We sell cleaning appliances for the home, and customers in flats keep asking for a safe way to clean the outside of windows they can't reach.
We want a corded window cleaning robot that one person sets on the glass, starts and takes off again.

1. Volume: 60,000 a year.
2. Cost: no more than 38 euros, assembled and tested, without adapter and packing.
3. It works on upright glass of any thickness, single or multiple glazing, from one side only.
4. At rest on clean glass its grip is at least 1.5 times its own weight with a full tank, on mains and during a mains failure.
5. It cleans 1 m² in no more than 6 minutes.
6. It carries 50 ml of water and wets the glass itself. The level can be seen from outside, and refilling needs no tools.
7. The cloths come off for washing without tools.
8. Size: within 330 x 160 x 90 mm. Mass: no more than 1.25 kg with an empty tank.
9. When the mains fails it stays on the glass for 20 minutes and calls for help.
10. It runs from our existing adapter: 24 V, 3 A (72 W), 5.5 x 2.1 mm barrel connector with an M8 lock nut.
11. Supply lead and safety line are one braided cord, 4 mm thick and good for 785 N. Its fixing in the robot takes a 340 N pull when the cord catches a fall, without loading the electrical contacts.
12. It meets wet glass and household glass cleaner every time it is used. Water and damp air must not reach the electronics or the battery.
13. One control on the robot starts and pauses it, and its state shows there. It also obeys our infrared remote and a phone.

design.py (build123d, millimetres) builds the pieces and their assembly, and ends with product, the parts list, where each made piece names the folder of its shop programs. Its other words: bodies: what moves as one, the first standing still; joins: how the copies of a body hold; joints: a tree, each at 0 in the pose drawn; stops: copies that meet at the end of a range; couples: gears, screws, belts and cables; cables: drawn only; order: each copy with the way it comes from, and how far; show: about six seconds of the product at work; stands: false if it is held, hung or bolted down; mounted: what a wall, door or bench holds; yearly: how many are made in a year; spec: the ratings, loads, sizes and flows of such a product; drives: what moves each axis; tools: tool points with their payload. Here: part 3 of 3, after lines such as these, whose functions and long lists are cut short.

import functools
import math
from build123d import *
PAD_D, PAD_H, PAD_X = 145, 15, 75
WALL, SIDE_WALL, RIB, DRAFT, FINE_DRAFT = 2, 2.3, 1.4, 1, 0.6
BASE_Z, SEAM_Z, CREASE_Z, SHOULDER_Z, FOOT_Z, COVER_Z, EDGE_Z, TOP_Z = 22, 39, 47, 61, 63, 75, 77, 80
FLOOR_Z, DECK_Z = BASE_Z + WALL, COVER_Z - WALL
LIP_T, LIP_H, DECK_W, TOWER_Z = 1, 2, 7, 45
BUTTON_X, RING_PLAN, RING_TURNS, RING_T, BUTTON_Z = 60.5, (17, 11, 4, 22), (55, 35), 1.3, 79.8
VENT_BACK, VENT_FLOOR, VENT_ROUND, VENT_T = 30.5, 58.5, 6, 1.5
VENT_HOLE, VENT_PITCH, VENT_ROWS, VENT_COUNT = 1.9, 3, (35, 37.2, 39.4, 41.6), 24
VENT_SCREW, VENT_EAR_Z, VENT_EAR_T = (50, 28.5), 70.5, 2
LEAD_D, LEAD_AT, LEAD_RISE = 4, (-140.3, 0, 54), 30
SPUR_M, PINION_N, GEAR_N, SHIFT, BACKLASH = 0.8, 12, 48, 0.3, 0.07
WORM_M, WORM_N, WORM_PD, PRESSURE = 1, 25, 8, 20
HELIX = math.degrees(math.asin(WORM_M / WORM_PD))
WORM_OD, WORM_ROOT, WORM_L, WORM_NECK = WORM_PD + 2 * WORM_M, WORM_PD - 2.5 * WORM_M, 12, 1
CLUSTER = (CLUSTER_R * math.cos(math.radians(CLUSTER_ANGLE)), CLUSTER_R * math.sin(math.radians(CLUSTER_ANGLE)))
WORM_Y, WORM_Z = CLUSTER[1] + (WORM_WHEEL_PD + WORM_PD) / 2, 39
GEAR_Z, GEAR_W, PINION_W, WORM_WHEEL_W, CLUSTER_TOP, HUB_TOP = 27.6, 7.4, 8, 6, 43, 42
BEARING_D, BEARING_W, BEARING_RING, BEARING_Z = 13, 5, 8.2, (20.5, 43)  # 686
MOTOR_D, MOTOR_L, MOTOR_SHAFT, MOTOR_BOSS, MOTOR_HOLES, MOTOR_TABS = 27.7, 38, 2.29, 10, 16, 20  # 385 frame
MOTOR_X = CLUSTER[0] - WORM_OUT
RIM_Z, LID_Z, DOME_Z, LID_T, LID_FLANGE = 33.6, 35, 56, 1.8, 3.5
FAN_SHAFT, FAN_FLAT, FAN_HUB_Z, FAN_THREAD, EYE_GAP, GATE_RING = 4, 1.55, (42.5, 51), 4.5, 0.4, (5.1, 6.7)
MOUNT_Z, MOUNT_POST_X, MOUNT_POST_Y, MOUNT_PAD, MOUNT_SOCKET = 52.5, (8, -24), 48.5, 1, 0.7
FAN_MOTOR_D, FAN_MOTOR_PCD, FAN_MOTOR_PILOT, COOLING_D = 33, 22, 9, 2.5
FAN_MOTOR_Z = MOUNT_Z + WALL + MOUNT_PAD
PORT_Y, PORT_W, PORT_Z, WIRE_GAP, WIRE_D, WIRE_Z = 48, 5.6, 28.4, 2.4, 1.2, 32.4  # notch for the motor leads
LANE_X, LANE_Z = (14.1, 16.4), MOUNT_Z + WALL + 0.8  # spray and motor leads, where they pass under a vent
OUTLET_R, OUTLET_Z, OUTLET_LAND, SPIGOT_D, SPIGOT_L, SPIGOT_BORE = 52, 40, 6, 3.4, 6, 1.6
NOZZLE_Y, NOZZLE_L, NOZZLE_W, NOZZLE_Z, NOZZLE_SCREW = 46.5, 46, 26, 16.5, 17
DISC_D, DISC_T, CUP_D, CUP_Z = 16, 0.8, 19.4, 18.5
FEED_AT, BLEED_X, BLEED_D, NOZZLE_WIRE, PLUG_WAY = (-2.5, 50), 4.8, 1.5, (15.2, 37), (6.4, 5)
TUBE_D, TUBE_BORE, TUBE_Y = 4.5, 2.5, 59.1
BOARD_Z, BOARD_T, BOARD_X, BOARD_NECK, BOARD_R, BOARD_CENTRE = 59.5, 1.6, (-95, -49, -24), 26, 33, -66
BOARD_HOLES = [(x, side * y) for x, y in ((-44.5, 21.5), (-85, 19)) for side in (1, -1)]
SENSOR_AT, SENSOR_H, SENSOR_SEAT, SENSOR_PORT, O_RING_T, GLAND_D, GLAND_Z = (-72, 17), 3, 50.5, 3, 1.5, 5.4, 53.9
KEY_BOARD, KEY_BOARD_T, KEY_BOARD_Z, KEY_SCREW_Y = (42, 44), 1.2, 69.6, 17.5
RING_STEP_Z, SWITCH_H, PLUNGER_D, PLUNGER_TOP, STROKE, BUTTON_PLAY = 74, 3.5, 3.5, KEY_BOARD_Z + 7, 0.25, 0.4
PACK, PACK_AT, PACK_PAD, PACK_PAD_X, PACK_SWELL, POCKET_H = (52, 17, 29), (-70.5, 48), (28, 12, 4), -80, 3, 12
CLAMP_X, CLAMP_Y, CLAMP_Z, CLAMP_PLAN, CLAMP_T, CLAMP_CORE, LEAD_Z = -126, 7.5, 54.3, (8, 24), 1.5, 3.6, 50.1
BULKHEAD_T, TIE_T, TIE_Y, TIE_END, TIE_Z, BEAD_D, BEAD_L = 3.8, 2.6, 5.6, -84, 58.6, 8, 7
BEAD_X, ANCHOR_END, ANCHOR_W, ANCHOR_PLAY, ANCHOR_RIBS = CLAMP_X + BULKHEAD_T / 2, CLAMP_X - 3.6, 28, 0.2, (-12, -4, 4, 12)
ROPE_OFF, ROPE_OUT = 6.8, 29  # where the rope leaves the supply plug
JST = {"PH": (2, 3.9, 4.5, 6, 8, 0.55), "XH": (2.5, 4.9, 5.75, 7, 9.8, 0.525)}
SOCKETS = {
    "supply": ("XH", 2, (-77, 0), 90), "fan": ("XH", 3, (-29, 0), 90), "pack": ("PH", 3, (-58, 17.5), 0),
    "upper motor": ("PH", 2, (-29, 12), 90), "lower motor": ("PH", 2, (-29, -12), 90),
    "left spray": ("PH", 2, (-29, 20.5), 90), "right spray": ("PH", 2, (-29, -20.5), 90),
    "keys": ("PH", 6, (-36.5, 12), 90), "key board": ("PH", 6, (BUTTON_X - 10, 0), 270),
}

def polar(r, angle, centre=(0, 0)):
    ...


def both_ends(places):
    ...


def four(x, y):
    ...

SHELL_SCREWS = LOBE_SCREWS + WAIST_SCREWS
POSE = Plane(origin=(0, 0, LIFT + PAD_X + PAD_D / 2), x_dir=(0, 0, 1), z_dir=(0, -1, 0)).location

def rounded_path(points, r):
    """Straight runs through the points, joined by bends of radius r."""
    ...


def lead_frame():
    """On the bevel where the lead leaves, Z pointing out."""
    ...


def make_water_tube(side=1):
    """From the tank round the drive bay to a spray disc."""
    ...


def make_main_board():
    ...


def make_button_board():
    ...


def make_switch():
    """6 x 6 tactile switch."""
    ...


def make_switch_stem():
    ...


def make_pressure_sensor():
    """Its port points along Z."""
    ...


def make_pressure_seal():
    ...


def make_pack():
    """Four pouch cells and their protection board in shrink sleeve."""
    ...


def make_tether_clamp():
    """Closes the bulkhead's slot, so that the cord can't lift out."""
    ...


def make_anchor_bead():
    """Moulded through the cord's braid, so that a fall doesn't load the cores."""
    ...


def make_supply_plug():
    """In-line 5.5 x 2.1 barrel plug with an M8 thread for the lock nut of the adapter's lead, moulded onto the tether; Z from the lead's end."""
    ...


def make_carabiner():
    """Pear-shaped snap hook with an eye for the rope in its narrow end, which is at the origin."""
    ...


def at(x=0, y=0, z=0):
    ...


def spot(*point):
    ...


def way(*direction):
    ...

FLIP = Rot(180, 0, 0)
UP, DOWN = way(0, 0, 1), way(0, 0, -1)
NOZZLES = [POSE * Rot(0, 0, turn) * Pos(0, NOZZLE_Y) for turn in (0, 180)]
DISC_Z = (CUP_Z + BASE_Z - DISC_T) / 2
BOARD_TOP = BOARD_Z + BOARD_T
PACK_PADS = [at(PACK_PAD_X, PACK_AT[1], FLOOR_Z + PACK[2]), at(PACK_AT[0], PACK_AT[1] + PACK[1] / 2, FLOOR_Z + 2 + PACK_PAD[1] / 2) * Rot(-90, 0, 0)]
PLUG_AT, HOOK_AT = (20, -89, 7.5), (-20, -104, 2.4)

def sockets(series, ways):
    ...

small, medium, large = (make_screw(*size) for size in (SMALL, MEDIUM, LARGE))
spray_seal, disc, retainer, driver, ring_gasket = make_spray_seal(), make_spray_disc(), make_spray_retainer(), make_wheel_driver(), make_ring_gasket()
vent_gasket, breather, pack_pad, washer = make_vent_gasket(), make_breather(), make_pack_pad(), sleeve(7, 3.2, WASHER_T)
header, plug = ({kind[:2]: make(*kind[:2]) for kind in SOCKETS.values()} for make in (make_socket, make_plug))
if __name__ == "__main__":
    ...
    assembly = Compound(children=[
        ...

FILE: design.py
        POSE * make_water_tube(-1),  # Right water tube-1
        *[place * Pos(0, 0, DISC_Z) * Rot(0, 0, NOZZLE_WIRE[1]) * spray_seal for place in NOZZLES],  # Spray seal
        *[place * Pos(0, 0, DISC_Z) * disc for place in NOZZLES],  # Spray disc
        *[place * retainer for place in NOZZLES],  # Spray retainer
        *[place * Pos(side * NOZZLE_SCREW, 0, NOZZLE_Z) * FLIP * small for place in NOZZLES for side in (1, -1)],  # Spray screw
        at(z=BOARD_Z) * make_main_board(),  # Main board-1
        at(*SENSOR_AT, BOARD_Z) * FLIP * make_pressure_sensor(),  # Pressure sensor-1
        at(*SENSOR_AT, GLAND_Z + O_RING_T / 2) * make_pressure_seal(),  # Pressure seal-1
        *[at(x, y, BOARD_TOP) * medium for x, y in BOARD_HOLES],  # Board screw
        at(BUTTON_X, 0, KEY_BOARD_Z - KEY_BOARD_T) * make_button_board(),  # Button board-1
        at(BUTTON_X, 0, KEY_BOARD_Z) * make_switch(),  # Switch-1
        at(BUTTON_X, 0, KEY_BOARD_Z) * make_switch_stem(),  # Switch stem-1
        *[at(BUTTON_X, side * KEY_SCREW_Y, KEY_BOARD_Z - KEY_BOARD_T) * FLIP * small for side in (1, -1)],  # Button screw
        *[at(x, y, VENT_EAR_Z - VENT_EAR_T) * FLIP * small for x, y in four(*VENT_SCREW)],  # Cover screw
        *[place * header["XH", 2] for place in sockets("XH", 2)],  # Socket XH2
        *[place * header["XH", 3] for place in sockets("XH", 3)],  # Socket XH3
        *[place * header["PH", 2] for place in sockets("PH", 2)],  # Socket PH2
        *[place * header["PH", 3] for place in sockets("PH", 3)],  # Socket PH3
        *[place * header["PH", 6] for place in sockets("PH", 6)],  # Socket PH6
        *[place * plug["XH", 2] for place in sockets("XH", 2)],  # Plug XH2
        *[place * plug["XH", 3] for place in sockets("XH", 3)],  # Plug XH3
        *[place * plug["PH", 2] for place in sockets("PH", 2)],  # Plug PH2
        *[place * plug["PH", 3] for place in sockets("PH", 3)],  # Plug PH3
        *[place * plug["PH", 6] for place in sockets("PH", 6)],  # Plug PH6
        at(*PACK_AT, FLOOR_Z) * make_pack(),  # Battery pack-1
        *[place * pack_pad for place in PACK_PADS],  # Battery pad
        at(CLAMP_X, 0, CLAMP_Z) * make_tether_clamp(),  # Tether clamp-1
        *[at(CLAMP_X, side * CLAMP_Y, CLAMP_Z + CLAMP_T) * large for side in (1, -1)],  # Clamp screw
        at(BEAD_X - 0.08, 0, LEAD_Z) * Rot(0, 90, 0) * make_anchor_bead(),  # Anchor bead-1
        *[at(x, y, TOWER_Z - WALL) * FLIP * large for x, y in SHELL_SCREWS],  # Shell screw
        Pos(PLUG_AT) * Rot(0, 90, 0) * make_supply_plug(),  # Supply plug-1
        Pos(HOOK_AT) * Rot(0, 0, 180) * make_carabiner(),  # Carabiner-1
    ])


# ================================================================ leads
def cable(points, d, colour, body="body"):
    """Through points in the room, with bends of just over three diameters."""
    edges = rounded_path(points, 3.1 * d).order_edges()
    stations = [(edge @ 0, edge % 0) for edge in edges] + [(edges[-1] @ 1, edges[-1] % 1)]
    return {"d": d, "finish": colour, "through": [[body, [round(v, 2) for v in p], [round(v, 3) for v in t]] for p, t in stations]}


def loom(stations, d, colours):
    """Wires side by side: each station is a point in the robot and the step from one wire to the next."""
    steps = [k - (len(colours) - 1) / 2 for k in range(len(colours))]
    return [cable([spot(*(Vector(p) + Vector(apart) * k)) for p, apart in stations], d, f"{colour} plastic") for k, colour in zip(steps, colours)]


def into_plug(name, rise, reach=8):
    """The last stations of a loom that comes over from the fan's side."""
    series, _, (x, y), _ = SOCKETS[name]
    apart, top = (0, math.copysign(JST[series][0], y or 1), 0), BOARD_TOP + JST[series][4]
    return [((x + reach, y, top + rise), apart), ((x, y, top + rise), apart), ((x, y, top), apart)]


def from_lane(x, y, apart, side, name, rise):
    """The stations of a pair of leads from the fan mount's edge, under the vent's gasket and round the rotor guard to its plug."""
    lane = [((side * x, side * (MOUNT_POST_Y + 1.3), LANE_Z), (side * apart, 0, 0))]
    if side > 0:
        return [*lane, ((x, y, LANE_Z), (apart, -apart, 0)), ((-14, y, 62), (0, -apart, 0)), *((p, -Vector(step)) for p, step in into_plug(name, rise))]
    return [*lane, ((-x, -y, LANE_Z), (-apart, 0, 0)), *into_plug(name, rise)]


def motor_leads(side):
    tab, stations = PAD_X + MOTOR_X - MOTOR_L - 1.7, from_lane(LANE_X[1], 22.5, WIRE_D, side, "upper motor" if side > 0 else "lower motor", 4)
    near, far = (PORT_Y + k * WIRE_GAP / 2 for k in (-1, 1))
    inner = [(tab, WORM_Y - MOTOR_TABS / 2, WORM_Z), (tab, WORM_Y - MOTOR_TABS / 2, WIRE_Z), (tab, near, WIRE_Z), (11.8, near, WIRE_Z)]
    outer = [(tab, WORM_Y + MOTOR_TABS / 2, WORM_Z), (tab, far, WIRE_Z), (11.8, far, WIRE_Z)]
    return [cable([spot(x * side, y * side, z) for x, y, z in start] + [spot(*(Vector(p) + Vector(apart) * k)) for p, apart in stations], WIRE_D, f"{colour} plastic")
            for start, k, colour in ((inner, -0.5, "black"), (outer, 0.5, "red"))]


def spray_leads(side):
    start = [polar(r, NOZZLE_WIRE[1], (0, NOZZLE_Y)) for r in (DISC_D / 2 - 1, NOZZLE_WIRE[0])]
    return loom([*(((side * x, side * y, DISC_Z - 0.45), (0.6 * side, -0.8 * side, 0)) for x, y in start),
                 *from_lane(LANE_X[0], 26.3, 1, side, "left spray" if side > 0 else "right spray", 3.5)], 0.9, ("black", "white"))


def supply_leads():
    x, apart, end = SOCKETS["supply"][2][0], (0, 1.6, 0), BEAD_X + BEAD_L - 0.1
    return loom([((end, 0, LEAD_Z), apart), ((end + 4, 0, LEAD_Z), apart), ((end + 7, 0, DOME_Z + 2.3), apart), ((-101.5, 0, DOME_Z + 2.3), apart),
                 ((x, 0, 81.9), (0, 2.5, 0)), ((x, 0, BOARD_TOP + JST["XH"][4]), (0, 2.5, 0))], 1.5, ("red", "black"))


def pack_leads():
    (x, y), apart = SOCKETS["pack"][2], (2, 0, 0)
    return loom([((x, PACK_AT[1], FLOOR_Z + PACK[2]), apart), ((x, PACK_AT[1], DOME_Z + 2.3), apart), ((x, 37.5, DOME_Z + 2.3), apart), ((x, y, 78.4), apart),
                 ((x, y, BOARD_TOP + JST["PH"][4]), apart)], 1.2, ("red", "white", "black"))


def fan_leads():
    return loom([((-20.5, 0, FAN_MOTOR_Z + 3), (0, 2.5, 0)), *into_plug("fan", 4.2, 8.5)], 1.3, ("yellow", "blue", "green"))


def key_leads():
    """With a loop under the button board, so that the shell can be lifted and the plug pulled."""
    x, wide, close = SOCKETS["key board"][2][0], (0, 2, 0), (0, 1.1, 0)
    low = KEY_BOARD_Z - KEY_BOARD_T - JST["PH"][4]
    return loom([((x, 0, low), wide), ((x, 0, low - 3), wide), ((x + 36, 0, low - 3), close), ((x + 36, 0, low + 3.6), close), ((x + 8, 17, low + 3.6), close),
                 ((36, 17, low + 3.6), close), ((20, 22.8, 71), close), ((-8, 22.8, 71), close), ((-16, 18.5, 75), close), *into_plug("keys", 5.9)], 0.9, ("grey",) * 6)

def tether():
    """The braided lead from the anchor bead to the plug, and the rope from there to the carabiner."""
    exit_at = POSE * lead_frame()
    inside, outside = ((exit_at * Pos(0, 0, z)).position for z in ((LEAD_Z - LEAD_AT[2]) / math.sin(math.radians(LEAD_RISE)), 24))
    lead = cable([spot(BEAD_X + BEAD_L - 0.1, 0, LEAD_Z), inside, outside, (0, PLUG_AT[1], PLUG_AT[2]), PLUG_AT], LEAD_D, "black fabric")
    lead["through"][-1][0] = "holding wheel"
    x, y, z = PLUG_AT
    rope = cable([(x + ROPE_OUT, y - ROPE_OFF, z), (x + 48, y - ROPE_OFF, z), (x + 58, y - 28, 2), (x + 26, y - 46, 2), (4, HOOK_AT[1], 2), (HOOK_AT[0] + 6, HOOK_AT[1], 2)], LEAD_D, "black fabric", "holding wheel")
    return [lead, rope]


# ================================================================ product
def names(piece, *numbers):
    return [f"{piece}-{n}" for n in numbers]


def run(piece, last, first=1):
    return names(piece, *range(first, last + 1))


def put(copies, side=None, travel=20, **more):
    return {"put": [copies] if isinstance(copies, str) else copies, **({"from": side, "travel": travel} if side else {}), **more}


def made(folder, material, finish):
    return {"folder": folder, "material": material, "finish": finish}


def bought(name, finish, grams, **more):
    return {"bought": name, "finish": finish, "grams": grams, **more}


def tapped(d, pitch, places, z0, z1):
    return [{"male": False, "d": d, "pitch": pitch, "from": [x, y, z0], "to": [x, y, z1]} for x, y in places]


def wheel_copies(k):
    return [*(f"{piece}-{k}" for piece in ("Output shaft", "Output gear", "Wheel driver", "Wheel washer", "Wheel screw", "Wheel", "Wheel seal", "Cleaning ring", "Ring gasket", "Cloth")),
            *run("Bearing inner ring", 2 * k, 2 * k - 1)]


def drive_joints(k, end):
    sign = 1 if k == 1 else -1
    x, y = sign * (PAD_X + CLUSTER[0]), sign * CLUSTER[1]
    return [{"name": f"{end} cluster", "type": "hinge", "on": "body", "moves": f"{end} cluster", "at": spot(x, y, WORM_Z), "axis": UP},
            {"name": f"{end} rotor", "type": "hinge", "on": "body", "moves": f"{end} rotor", "at": spot(x, sign * WORM_Y, WORM_Z), "axis": way(sign, 0, 0)}]


def drive_couples(k, end):
    return [{"follows": f"{end} cluster", "drive": f"{end} wheel", "ratio": -GEAR_N / PINION_N, "between": [f"Cluster pinion-{k}", f"Output gear-{k}"]},
            {"follows": f"{end} rotor", "drive": f"{end} cluster", "ratio": WORM_N, "between": [f"Worm-{k}", f"Cluster gear-{k}"]}]


def drive_joins(k):
    # Worm and wheel driver are pressed hard on. Gears, dowel and bearings are a light push, and are kept by flats, shoulders and the screwed cover
    low, high = 2 * k - 1, 2 * k
    return [[f"Worm-{k}", f"Walking rotor-{k}", "press"], [f"Wheel driver-{k}", f"Output shaft-{k}", "press"],
            [f"Output gear-{k}", f"Output shaft-{k}", "press"], [f"Dowel-{k}", f"Gear case-{k}", "press"], [f"Cluster gear-{k}", f"Cluster pinion-{k}", "press"],
            [f"Bearing inner ring-{low}", f"Output shaft-{k}", "press"], [f"Bearing inner ring-{high}", f"Output shaft-{k}", "press"],
            [f"Bearing outer ring-{low}", f"Gear case-{k}", "press"], [f"Bearing outer ring-{high}", f"Gear cover-{k}", "press"],
            [f"Wheel seal-{k}", f"Wheel-{k}", "glue"], [f"Ring gasket-{k}", f"Cleaning ring-{k}", "glue"], [f"Cleaning ring-{k}", f"Wheel-{k}", "snap"]]


def drive_steps(k):
    # Worm and gears are greased, and the motor screws have thread locker
    sign, low, high, mesh = 1 if k == 1 else -1, 2 * k - 1, 2 * k, WORM_WHEEL_W / 2 + WORM_OD / 2
    along, into_teeth = way(sign, 0, 0), way(-sign * mesh * math.tan(math.radians(HELIX)), 0, mesh)  # the worm slides in along the wheel's teeth
    return [
        {"group": f"motor {k}", "steps": [put([f"Walking motor-{k}", f"Walking rotor-{k}"]), put(f"Motor plate-{k}", along, 34), put(names("Motor screw", low, high), along, 34),
                                          put(f"Worm-{k}", along, 24), put(f"Worm bush-{k}", along, 8)]},
        {"group": f"shaft {k}", "steps": [put(f"Output shaft-{k}"), put(f"Output gear-{k}", UP, 24), put([f"Bearing inner ring-{low}", f"Bearing outer ring-{low}"], DOWN),
                                          put([f"Bearing inner ring-{high}", f"Bearing outer ring-{high}"], UP, 10)]},
        {"group": f"cluster {k}", "steps": [put(f"Cluster gear-{k}"), put(f"Cluster pinion-{k}", DOWN, 8)]},
        # The wheel driver is pressed on while the case is open, with an anvil on the shaft's upper end, so that the force passes no bearing
        {"group": f"drive {k}", "steps": [put(f"Gear case-{k}"), put(f"Dowel-{k}", UP), put(f"@shaft {k}", UP, 40), put(f"Wheel driver-{k}", DOWN, 12), put(f"@cluster {k}", UP, 24),
                                          put(f"@motor {k}", path=[into_teeth, way(0, 0, 24)]), put(f"Gear cover-{k}", UP), put(run("Case screw", 3 * k, 3 * k - 2), UP)]},
        put(f"@drive {k}", UP, 40), put(run("Drive screw", 3 * k, 3 * k - 2), UP, 25)]


def wheel_steps(k):
    return [{"group": f"wheel {k}", "steps": [put(f"Wheel-{k}"), put(f"Wheel seal-{k}", UP, 10)]}, put(f"@wheel {k}", DOWN),
            {"group": f"wheel screw {k}", "steps": [put(f"Wheel screw-{k}"), put(f"Wheel washer-{k}", UP, 10)]}, put(f"@wheel screw {k}", DOWN),
            {"group": f"pad {k}", "steps": [put(f"Cleaning ring-{k}"), put(f"Ring gasket-{k}", UP, 12), put(f"Cloth-{k}", in_place="tied")]}, put(f"@pad {k}", DOWN)]


PAINT, DARK, BLACK, WHITE = "#6f635e paint", "#3d3634 plastic", "black plastic", "white plastic"
WALKING_MOTOR = "brushed DC motor RS-385 24 V 15 W, 8700 rpm free, 21 mN m at 7000 rpm and 0.94 A, long knurled shaft with a collar, in a ball bearing for 50 N of worm thrust"
FAN_MOTOR = "brushless outer-rotor motor 2717, 4 poles, 1600 rpm/V, 12 to 24 V, 25 W at 24000 rpm, stainless shaft on two ball bearings"
SWITCH = "tactile switch 6 x 6 x 7, 2.6 N, 0.25 travel, with its own return spring"
KINDS = {f"{series}{ways}": sum(s[:2] == (series, ways) for s in SOCKETS.values()) for series, ways, _, _ in SOCKETS.values()}
CONNECTORS = [f"{kind}-{n + 1}" for kind, count in KINDS.items() for n in range(count)]
KEY_CONNECTOR = "PH6-2"
MAIN_CONNECTORS = [c for c in CONNECTORS if c != KEY_CONNECTOR]
ENDS = ((1, "upper"), (2, "lower"))
RATED, PEAK = 1.3, 1.7  # N m at a wheel; the peak is where the driver limits its motor to 1.22 A

product = {
    "name": "Twin-disc window cleaning robot",
    "yearly": 60000,
    "pieces": {
        "Shell": made("shell", "ABS", PAINT), "Top cover": made("top_cover", "ABS", PAINT), "Button": made("button", "PC", "#665b57 plastic"),
        "Light ring": made("light_ring", "PC", "#f7f3ee plastic"), "Vent insert": made("vent", "ABS", "#332d2b plastic"), "Lead grommet": made("lead_grommet", "TPE", "black rubber"),
        "Chassis": made("chassis", "PC-ABS", DARK), "Chamber lid": made("chamber_lid", "PC-ABS", "#55585c plastic"), "Chamber gasket": made("chamber_gasket", "foam", "black foam"),
        "Wire seal": made("wire_seal", "silicone", "#c8503c rubber"),
        "Gear case": made("gear_case", "PA6-GF30", BLACK), "Gear cover": made("gear_cover", "PA6-GF30", BLACK), "Output shaft": made("output_shaft", "stainless steel 303", "stainless steel"),
        "Output gear": made("output_gear", "PA6-GF30", "#d9d4c4 plastic"), "Cluster gear": made("cluster_gear", "acetal (POM)", "#e6dcc0 plastic"), "Worm": made("worm", "brass C360", "brass"),
        "Cluster pinion": made("cluster_pinion", "sintered steel", "steel"), "Worm bush": made("worm_bush", "sintered bronze", "bronze"), "Motor plate": made("motor_plate", "galvanised steel DX51D", "zinc steel"),
        "Wheel": made("wheel", "PC-ABS", BLACK), "Wheel seal": made("wheel_seal", "felt", "dark grey felt"), "Cleaning ring": made("cleaning_ring", "PC-ABS", BLACK),
        "Wheel driver": made("wheel_driver", "sintered stainless steel", "stainless steel"), "Ring gasket": made("ring_gasket", "foam", "black foam"),
        "Cloth": made("cloth", "fabric", "#767575 fabric"),
        "Fan mount": made("fan_mount", "PA6-GF30", BLACK), "Fan gasket": made("fan_gasket", "foam", "black foam"),
        "Rotor guard": made("rotor_guard", "PC-ABS", BLACK), "Vent gasket": made("vent_gasket", "foam", "black foam"),
        "Impeller": made("impeller", "PA6-GF30", "#d9d4c4 plastic"), "Impeller shroud": made("impeller_shroud", "PA6-GF30", "#d9d4c4 plastic"),
        # Tank and lid are the clear grade, MABS
        "Tank": made("tank", "ABS", "clear"), "Tank lid": made("tank_lid", "ABS", "clear"), "Fill plug": made("fill_plug", "silicone", "light grey rubber"),
        "Spray seal": made("spray_seal", "silicone", "white rubber"), "Spray retainer": made("spray_retainer", "ABS", DARK),
        "Main board": made("main_board", "FR4", "green"), "Button board": made("button_board", "FR4", "green"),
        "Battery pad": made("pack_pad", "foam", "black foam"), "Tether clamp": made("tether_clamp", "galvanised steel DX51D", "zinc steel"),
        "Walking motor": bought(WALKING_MOTOR, "zinc steel", 48, threads=tapped(2.5, 0.45, both_ends([(MOTOR_HOLES / 2, 0)]), 0, -4)),
        "Walking rotor": bought(WALKING_MOTOR, "steel", 28),
        "Fan motor": bought(FAN_MOTOR, "aluminium", 38, threads=tapped(2.5, 0.45, [polar(FAN_MOTOR_PCD / 2, turn) for turn in (0, 120, 240)], 0, 3.5)),
        "Fan rotor": bought(FAN_MOTOR, "zinc steel", 26, threads=[{"male": True, "d": 3, "pitch": 0.5, "from": [0, 0, FAN_HUB_Z[0] - FAN_MOTOR_Z + 0.4],
                                                                   "to": [0, 0, FAN_HUB_Z[0] - FAN_MOTOR_Z - FAN_THREAD]}]),
        "Impeller nut": {"bought": "ISO10511 M3"}, "Breather": bought("self-adhesive ePTFE vent patch 8 mm", WHITE, 0.02),
        "Bearing inner ring": {"bought": "BEARING 686"}, "Bearing outer ring": {"bought": "BEARING 686"}, "Dowel": {"bought": "ISO2338 3x24"},
        "Spray disc": bought("ultrasonic mesh atomiser disc 16 mm, piezo, 160 kHz 1.5 W", "stainless steel", 1),
        "Left water tube": bought("silicone tube 2.5 x 4.5", "white rubber", 1.5, material="silicone", tube=TUBE_D, flexible=True),
        "Right water tube": bought("silicone tube 2.5 x 4.5", "white rubber", 1.5, material="silicone", tube=TUBE_D, flexible=True),
        "Pressure seal": {"bought": "ORING 3x1.5"}, "Wheel washer": {"bought": "ISO7089 M3"},
        "Pressure sensor": bought("gauge pressure sensor XGZP6859D, 5 kPa, 3.3 V", BLACK, 0.3),
        "Battery pack": bought("lithium polymer battery pack 4S 14.8 V 500 mAh with protection board and thermistor", "blue plastic", 56),
        "Switch": bought(SWITCH, BLACK, 0.2), "Switch stem": bought(SWITCH, BLACK, 0.1),
        **{f"Socket {kind}": bought(f"JST {kind[:2]} header, {kind[2]} ways", WHITE, 0.1 * int(kind[2])) for kind in KINDS},
        **{f"Plug {kind}": bought(f"JST {kind[:2]} keyed plug housing with crimp contacts, {kind[2]} ways", WHITE, 0.1 * int(kind[2])) for kind in KINDS},
        "Anchor bead": bought("moulded PBT anchor bead of the braided safety cord, 785 N", BLACK, 0.4),
        "Supply plug": bought("moulded in-line DC plug 5.5 x 2.1 with lock thread, 24 V 3 A", BLACK, 9),
        "Carabiner": bought("steel snap hook 4 x 45, breaking load 150 kgf", "chrome", 10),
        "Motor screw": {"bought": "ISO7045 M2.5x4"}, "Fan motor screw": {"bought": "ISO7045 M2.5x6"}, "Wheel screw": {"bought": "ISO7045 M3x8"},
        **{f"{use} screw": {"bought": "TAPPING 2.2x6.5"} for use in ("Spray", "Button", "Cover", "Guard")},
        **{f"{use} screw": {"bought": "TAPPING 2.6x8"} for use in ("Case", "Drive", "Lid", "Fan", "Tank", "Board")},
        **{f"{use} screw": {"bought": "TAPPING 2.9x9.5"} for use in ("Shell", "Clamp")},
    },
    "bodies": {
        "holding wheel": [*wheel_copies(2), "Supply plug-1", "Carabiner-1"],
        "body": [
            *(f"{piece}-1" for piece in ("Chassis", "Shell", "Top cover", "Light ring", "Lead grommet", "Chamber gasket", "Chamber lid", "Fan mount", "Fan gasket", "Fan motor", "Tank", "Tank lid",
                                         "Fill plug", "Left water tube", "Right water tube", "Main board", "Pressure sensor", "Pressure seal", "Button board", "Switch", "Battery pack",
                                         "Tether clamp", "Anchor bead", "Rotor guard")),
            *(copy for piece in ("Vent insert", "Gear case", "Gear cover", "Dowel", "Walking motor", "Motor plate", "Worm bush", "Wire seal", "Spray seal", "Spray disc", "Spray retainer",
                                 "Tank screw", "Button screw", "Clamp screw", "Guard screw", "Vent gasket", "Battery pad") for copy in run(piece, 2)),
            *run("Fan motor screw", 3), *run("Breather", 3),
            *(copy for piece in ("Bearing outer ring", "Motor screw", "Fan screw", "Spray screw", "Board screw", "Cover screw") for copy in run(piece, 4)),
            *(copy for piece in ("Case screw", "Drive screw", "Lid screw", "Shell screw") for copy in run(piece, 6)),
            *(f"{half} {c}" for half in ("Socket", "Plug") for c in CONNECTORS)],
        "upper wheel": wheel_copies(1),
        **{f"{end} cluster": [f"Cluster gear-{k}", f"Cluster pinion-{k}"] for k, end in ENDS},
        **{f"{end} rotor": [f"Walking rotor-{k}", f"Worm-{k}"] for k, end in ENDS},
        "fan": ["Fan rotor-1", "Impeller-1", "Impeller shroud-1", "Impeller nut-1"],
        "button": ["Button-1", "Switch stem-1"],
    },
    "joins": [
        *drive_joins(1), *drive_joins(2),
        # The impeller is a snug push on its shaft's flat, and the lock nut clamps it. The grommet is squeezed in its notch.
        ["Impeller-1", "Fan rotor-1", "press"], ["Impeller shroud-1", "Impeller-1", "weld"], ["Fan gasket-1", "Fan mount-1", "glue"], ["Chamber gasket-1", "Chamber lid-1", "glue"],
        ["Tank lid-1", "Tank-1", "weld"], ["Breather-1", "Tank lid-1", "glue"], ["Fill plug-1", "Tank-1", "press"], ["Lead grommet-1", "Shell-1", "press"],
        *(join for k in (1, 2) for join in ([f"Battery pad-{k}", "Battery pack-1", "glue"], [f"Vent gasket-{k}", "Fan mount-1", "glue"], [f"Breather-{k + 1}", "Chassis-1", "glue"])),
        *([f"{side} water tube-1", other, "press"] for side in ("Left", "Right") for other in ("Tank-1", "Chassis-1")),
        ["Pressure seal-1", "Chamber lid-1", "press"], ["Pressure sensor-1", "Main board-1", "solder"], ["Switch-1", "Button board-1", "solder"], ["Button-1", "Switch stem-1", "press"],
        *([f"Socket {c}", "Button board-1" if c == KEY_CONNECTOR else "Main board-1", "solder"] for c in CONNECTORS),
        # The plugs are held by their contacts and friction locks, and come out by hand
        *([f"Plug {c}", f"Socket {c}", "press"] for c in CONNECTORS),
    ],
    "joints": [
        {"name": "lower wheel", "type": "hinge", "on": "holding wheel", "moves": "body", "at": spot(-PAD_X, 0, BEARING_Z[0]), "axis": DOWN},
        {"name": "upper wheel", "type": "hinge", "on": "body", "moves": "upper wheel", "at": spot(PAD_X, 0, BEARING_Z[0]), "axis": UP},
        {"name": "fan", "type": "hinge", "on": "body", "moves": "fan", "at": spot(0, 0, FAN_MOTOR_Z), "axis": DOWN},
        *(joint for k, end in ENDS for joint in drive_joints(k, end)),
        {"name": "button", "type": "slide", "on": "body", "moves": "button", "at": spot(BUTTON_X, 0, BUTTON_Z), "axis": DOWN, "range": [0, STROKE]},
    ],
    "stops": [{"joint": "button", "at": 0, "between": ["Switch stem-1", "Switch-1"]}, {"joint": "button", "at": STROKE, "between": ["Switch stem-1", "Switch-1"]}],
    "couples": [couple for k, end in ENDS for couple in drive_couples(k, end)],
    # 21 mN m x 100 x 0.62 for the worm and spur stages = 1.3 N m, at 7000 / 100 = 70 rpm; that is 27 N and 14 MPa on the acetal wheel's teeth.
    # A pad pressed on with 35 N asks 1.15 N m and its felt 0.08, for half of each step. Both drives lie in the stream of suction air, which cools them.
    # The blades' tips run at 78 m/s. Of the 3640 Pa that this could give, some 2900 are left at the pads with 3 l/s leaking in, after slip and the vents.
    "drives": [*({"joint": f"{end} wheel", "by": [f"Walking motor-{k}", f"Walking rotor-{k}"], "rated": RATED, "peak": PEAK, "speed": 420} for k, end in ENDS),
               {"joint": "fan", "by": ["Fan motor-1", "Fan rotor-1"], "rated": 0.01, "peak": 0.015, "speed": 144000}],
    "tools": [{"on": "Cloth-1", "at": spot(PAD_X, 0, 0), "payload_kg": 0.05}],
    # 24 V, 3 A: outside adapter, supply plug, braided lead, J1, 4 A fuse F1, shunt. It feeds the wheel and spray drivers, the charger and, through a diode, the standby rail.
    # Fan 1.35 A, turning wheel 0.94, spray 0.13 and logic 0.05 leave 0.43 A for the slow swing of the other wheel; the charger waits while it walks.
    # When both wheels strain, the limiter U11 throttles their drivers at 2.9 A, so the adapter never folds back and the fan is never starved.
    # 14.8 V, 500 mAh, 2 A: pack with protection and thermistor on J2, charged at 0.27 A to 16.7 V in two hours. Through the latched switch Q1 and a diode it feeds the standby rail alone.
    # Standby rail, 24 or 14.8 V, 2 A: fan driver and the 3.3 V converter. 3.3 V, 0.3 A: controller, Bluetooth, sensors, sounder, button board.
    # Fan: DRV10987, sensorless, 2 A and 3 A at starting, three wires on J3. Wheels: a DRV8870 each, limited to 1.22 A by its shunt, two wires on J4 and J5, through the wire seals.
    # Spray discs: half a DRV8870, a choke and a tuning capacitor each, two wires on J6 and J7. Button, lamps and infrared receiver: six wires on J8, pin to like pin; a short press stops wheels and spray.
    # From the other side of the pane the robot is steered by Bluetooth. The inertial and pressure sensors are on the main board, in room air.
    # There are no brakes or encoders: worms and shorted windings hold, and the inertial sensor gives the swing.
    "cables": [*tether(), *supply_leads(), *pack_leads(), *fan_leads(), *motor_leads(1), *motor_leads(-1), *spray_leads(1), *spray_leads(-1), *key_leads()],
    "order": [
        put("Chassis-1"), put(run("Breather", 3, 2), UP, 30), put(run("Wire seal", 2), UP, 30), *drive_steps(1), *drive_steps(2),
        {"group": "tank", "steps": [put("Tank-1"), put("Tank lid-1", UP, 10), put("Breather-1", UP, 10)]}, put("@tank", UP, 40), put(run("Tank screw", 2), DOWN), put("Fill plug-1", DOWN, 15),
        {"group": "lid", "steps": [put("Chamber lid-1"), put("Chamber gasket-1", DOWN, 10), put("Pressure seal-1", UP, 15)]}, put("@lid", UP, 30), put(run("Lid screw", 6), UP, 35),
        # The tubes are laid between their guides and pushed onto the spigots
        put(["Left water tube-1", "Right water tube-1"], in_place="threaded"),
        # The fan motor's screws have thread locker, and the welded impeller is balanced
        {"group": "impeller", "steps": [put("Impeller-1"), put("Impeller shroud-1", DOWN, 10)]},
        {"group": "fan", "steps": [put("Fan mount-1"), put("Fan gasket-1", UP, 10), put(["Fan motor-1", "Fan rotor-1"], UP), put(run("Fan motor screw", 3), DOWN), put("@impeller", DOWN, 18),
                                   put("Impeller nut-1", DOWN, 15), put("Rotor guard-1", UP), put(run("Guard screw", 2), UP)]},
        put("@fan", UP, 30), put(run("Fan screw", 4), UP, 30),
        # Each seal is a closed ring that is stretched over its disc
        *({"group": f"spray {k}", "steps": [put(f"Spray disc-{k}"), put(f"Spray seal-{k}", in_place="opened")]} for k in (1, 2)), put("@spray 1", DOWN, 15), put("@spray 2", DOWN, 15),
        put(run("Spray retainer", 2), DOWN, 15), put(run("Spray screw", 4), DOWN, 15),
        put(run("Vent gasket", 2), UP, 25),
        {"group": "pack", "steps": [put("Battery pack-1"), put("Battery pad-1", UP, 10), put("Battery pad-2", way(0, 1, 0), 10)]}, put("@pack", UP, 40),
        {"group": "main board", "steps": [put("Main board-1"), put([f"Socket {c}" for c in MAIN_CONNECTORS], UP, 10), put("Pressure sensor-1", DOWN, 10)]},
        put("@main board", UP, 25), put(run("Board screw", 4), UP, 25), put([f"Plug {c}" for c in MAIN_CONNECTORS], UP, 15),
        # Inner plug, bead, grommet, supply plug and carabiner all come on the finished cord, which is laid in from above
        put(["Anchor bead-1", "Lead grommet-1"], UP), put("Tether clamp-1", UP), put(run("Clamp screw", 2), UP, 30),
        {"group": "button board", "steps": [put("Button board-1"), put(["Switch-1", "Switch stem-1"], UP, 10), put(f"Socket {KEY_CONNECTOR}", DOWN, 10), put("Button-1", UP, 10)]},
        {"group": "shell", "steps": [put("Shell-1"), put("Top cover-1", UP),
                                     put(run("Vent insert", 2), DOWN, 40), put(run("Cover screw", 4), DOWN, 45), put("Light ring-1", DOWN, 45),
                                     put("@button board", DOWN, 45), put(run("Button screw", 2), DOWN, 45), put(f"Plug {KEY_CONNECTOR}", DOWN, 30)]},
        put("@shell", UP, 50), put(run("Shell screw", 6), DOWN, 40), *wheel_steps(1), *wheel_steps(2),
        put("Supply plug-1", [0, -1, 0], 40), put("Carabiner-1", [0, -1, 0], 70),
    ],
    "show": [
        {"move": {"button": STROKE}, "seconds": 0.3}, {"move": {"button": 0}, "seconds": 0.2}, {"light": True, "seconds": 0.3},
        {"move": {"fan": 3600, "lower wheel": 35, "upper wheel": 400}, "seconds": 1.2}, {"move": {"fan": 9000, "lower wheel": -35, "upper wheel": -300}, "seconds": 1.8},
        {"move": {"fan": 13500, "lower wheel": 20, "upper wheel": 280}, "seconds": 1.4}, {"move": {"fan": 16200, "lower wheel": 0, "upper wheel": 0}, "seconds": 0.8},
    ],
    "stands": False,
    "mounted": ["Cloth-2"],  # suction on both pads holds it on the pane, nothing is fastened
    "spec": {
        "size": [PAD_D, None, None], "grams": 1080, "volts": 24, "watts": 72, "run_hours": 0.33,
        # The air's 0.029 bar is below the room's. The water is fed by its own weight, so the robot sprays only with its button end up
        "flows": [*({"of": "air", "bar": 0.029, "in": spot(side * (PAD_X - 20), 3, 10), "out": spot(0, side * VENT_ROWS[1], VENT_FLOOR + 2), "bore": 1} for side in (1, -1)),
                  *({"of": "water", "bar": 0.01, "in": spot(PAD_X + OUTLET_R, 0, SEAM_Z), "out": spot(0, side * NOZZLE_Y, BASE_Z - 0.8), "bore": 1} for side in (1, -1))],
        "loads": [{"joint": "upper wheel", "newton_metres": PEAK}],
    },
}
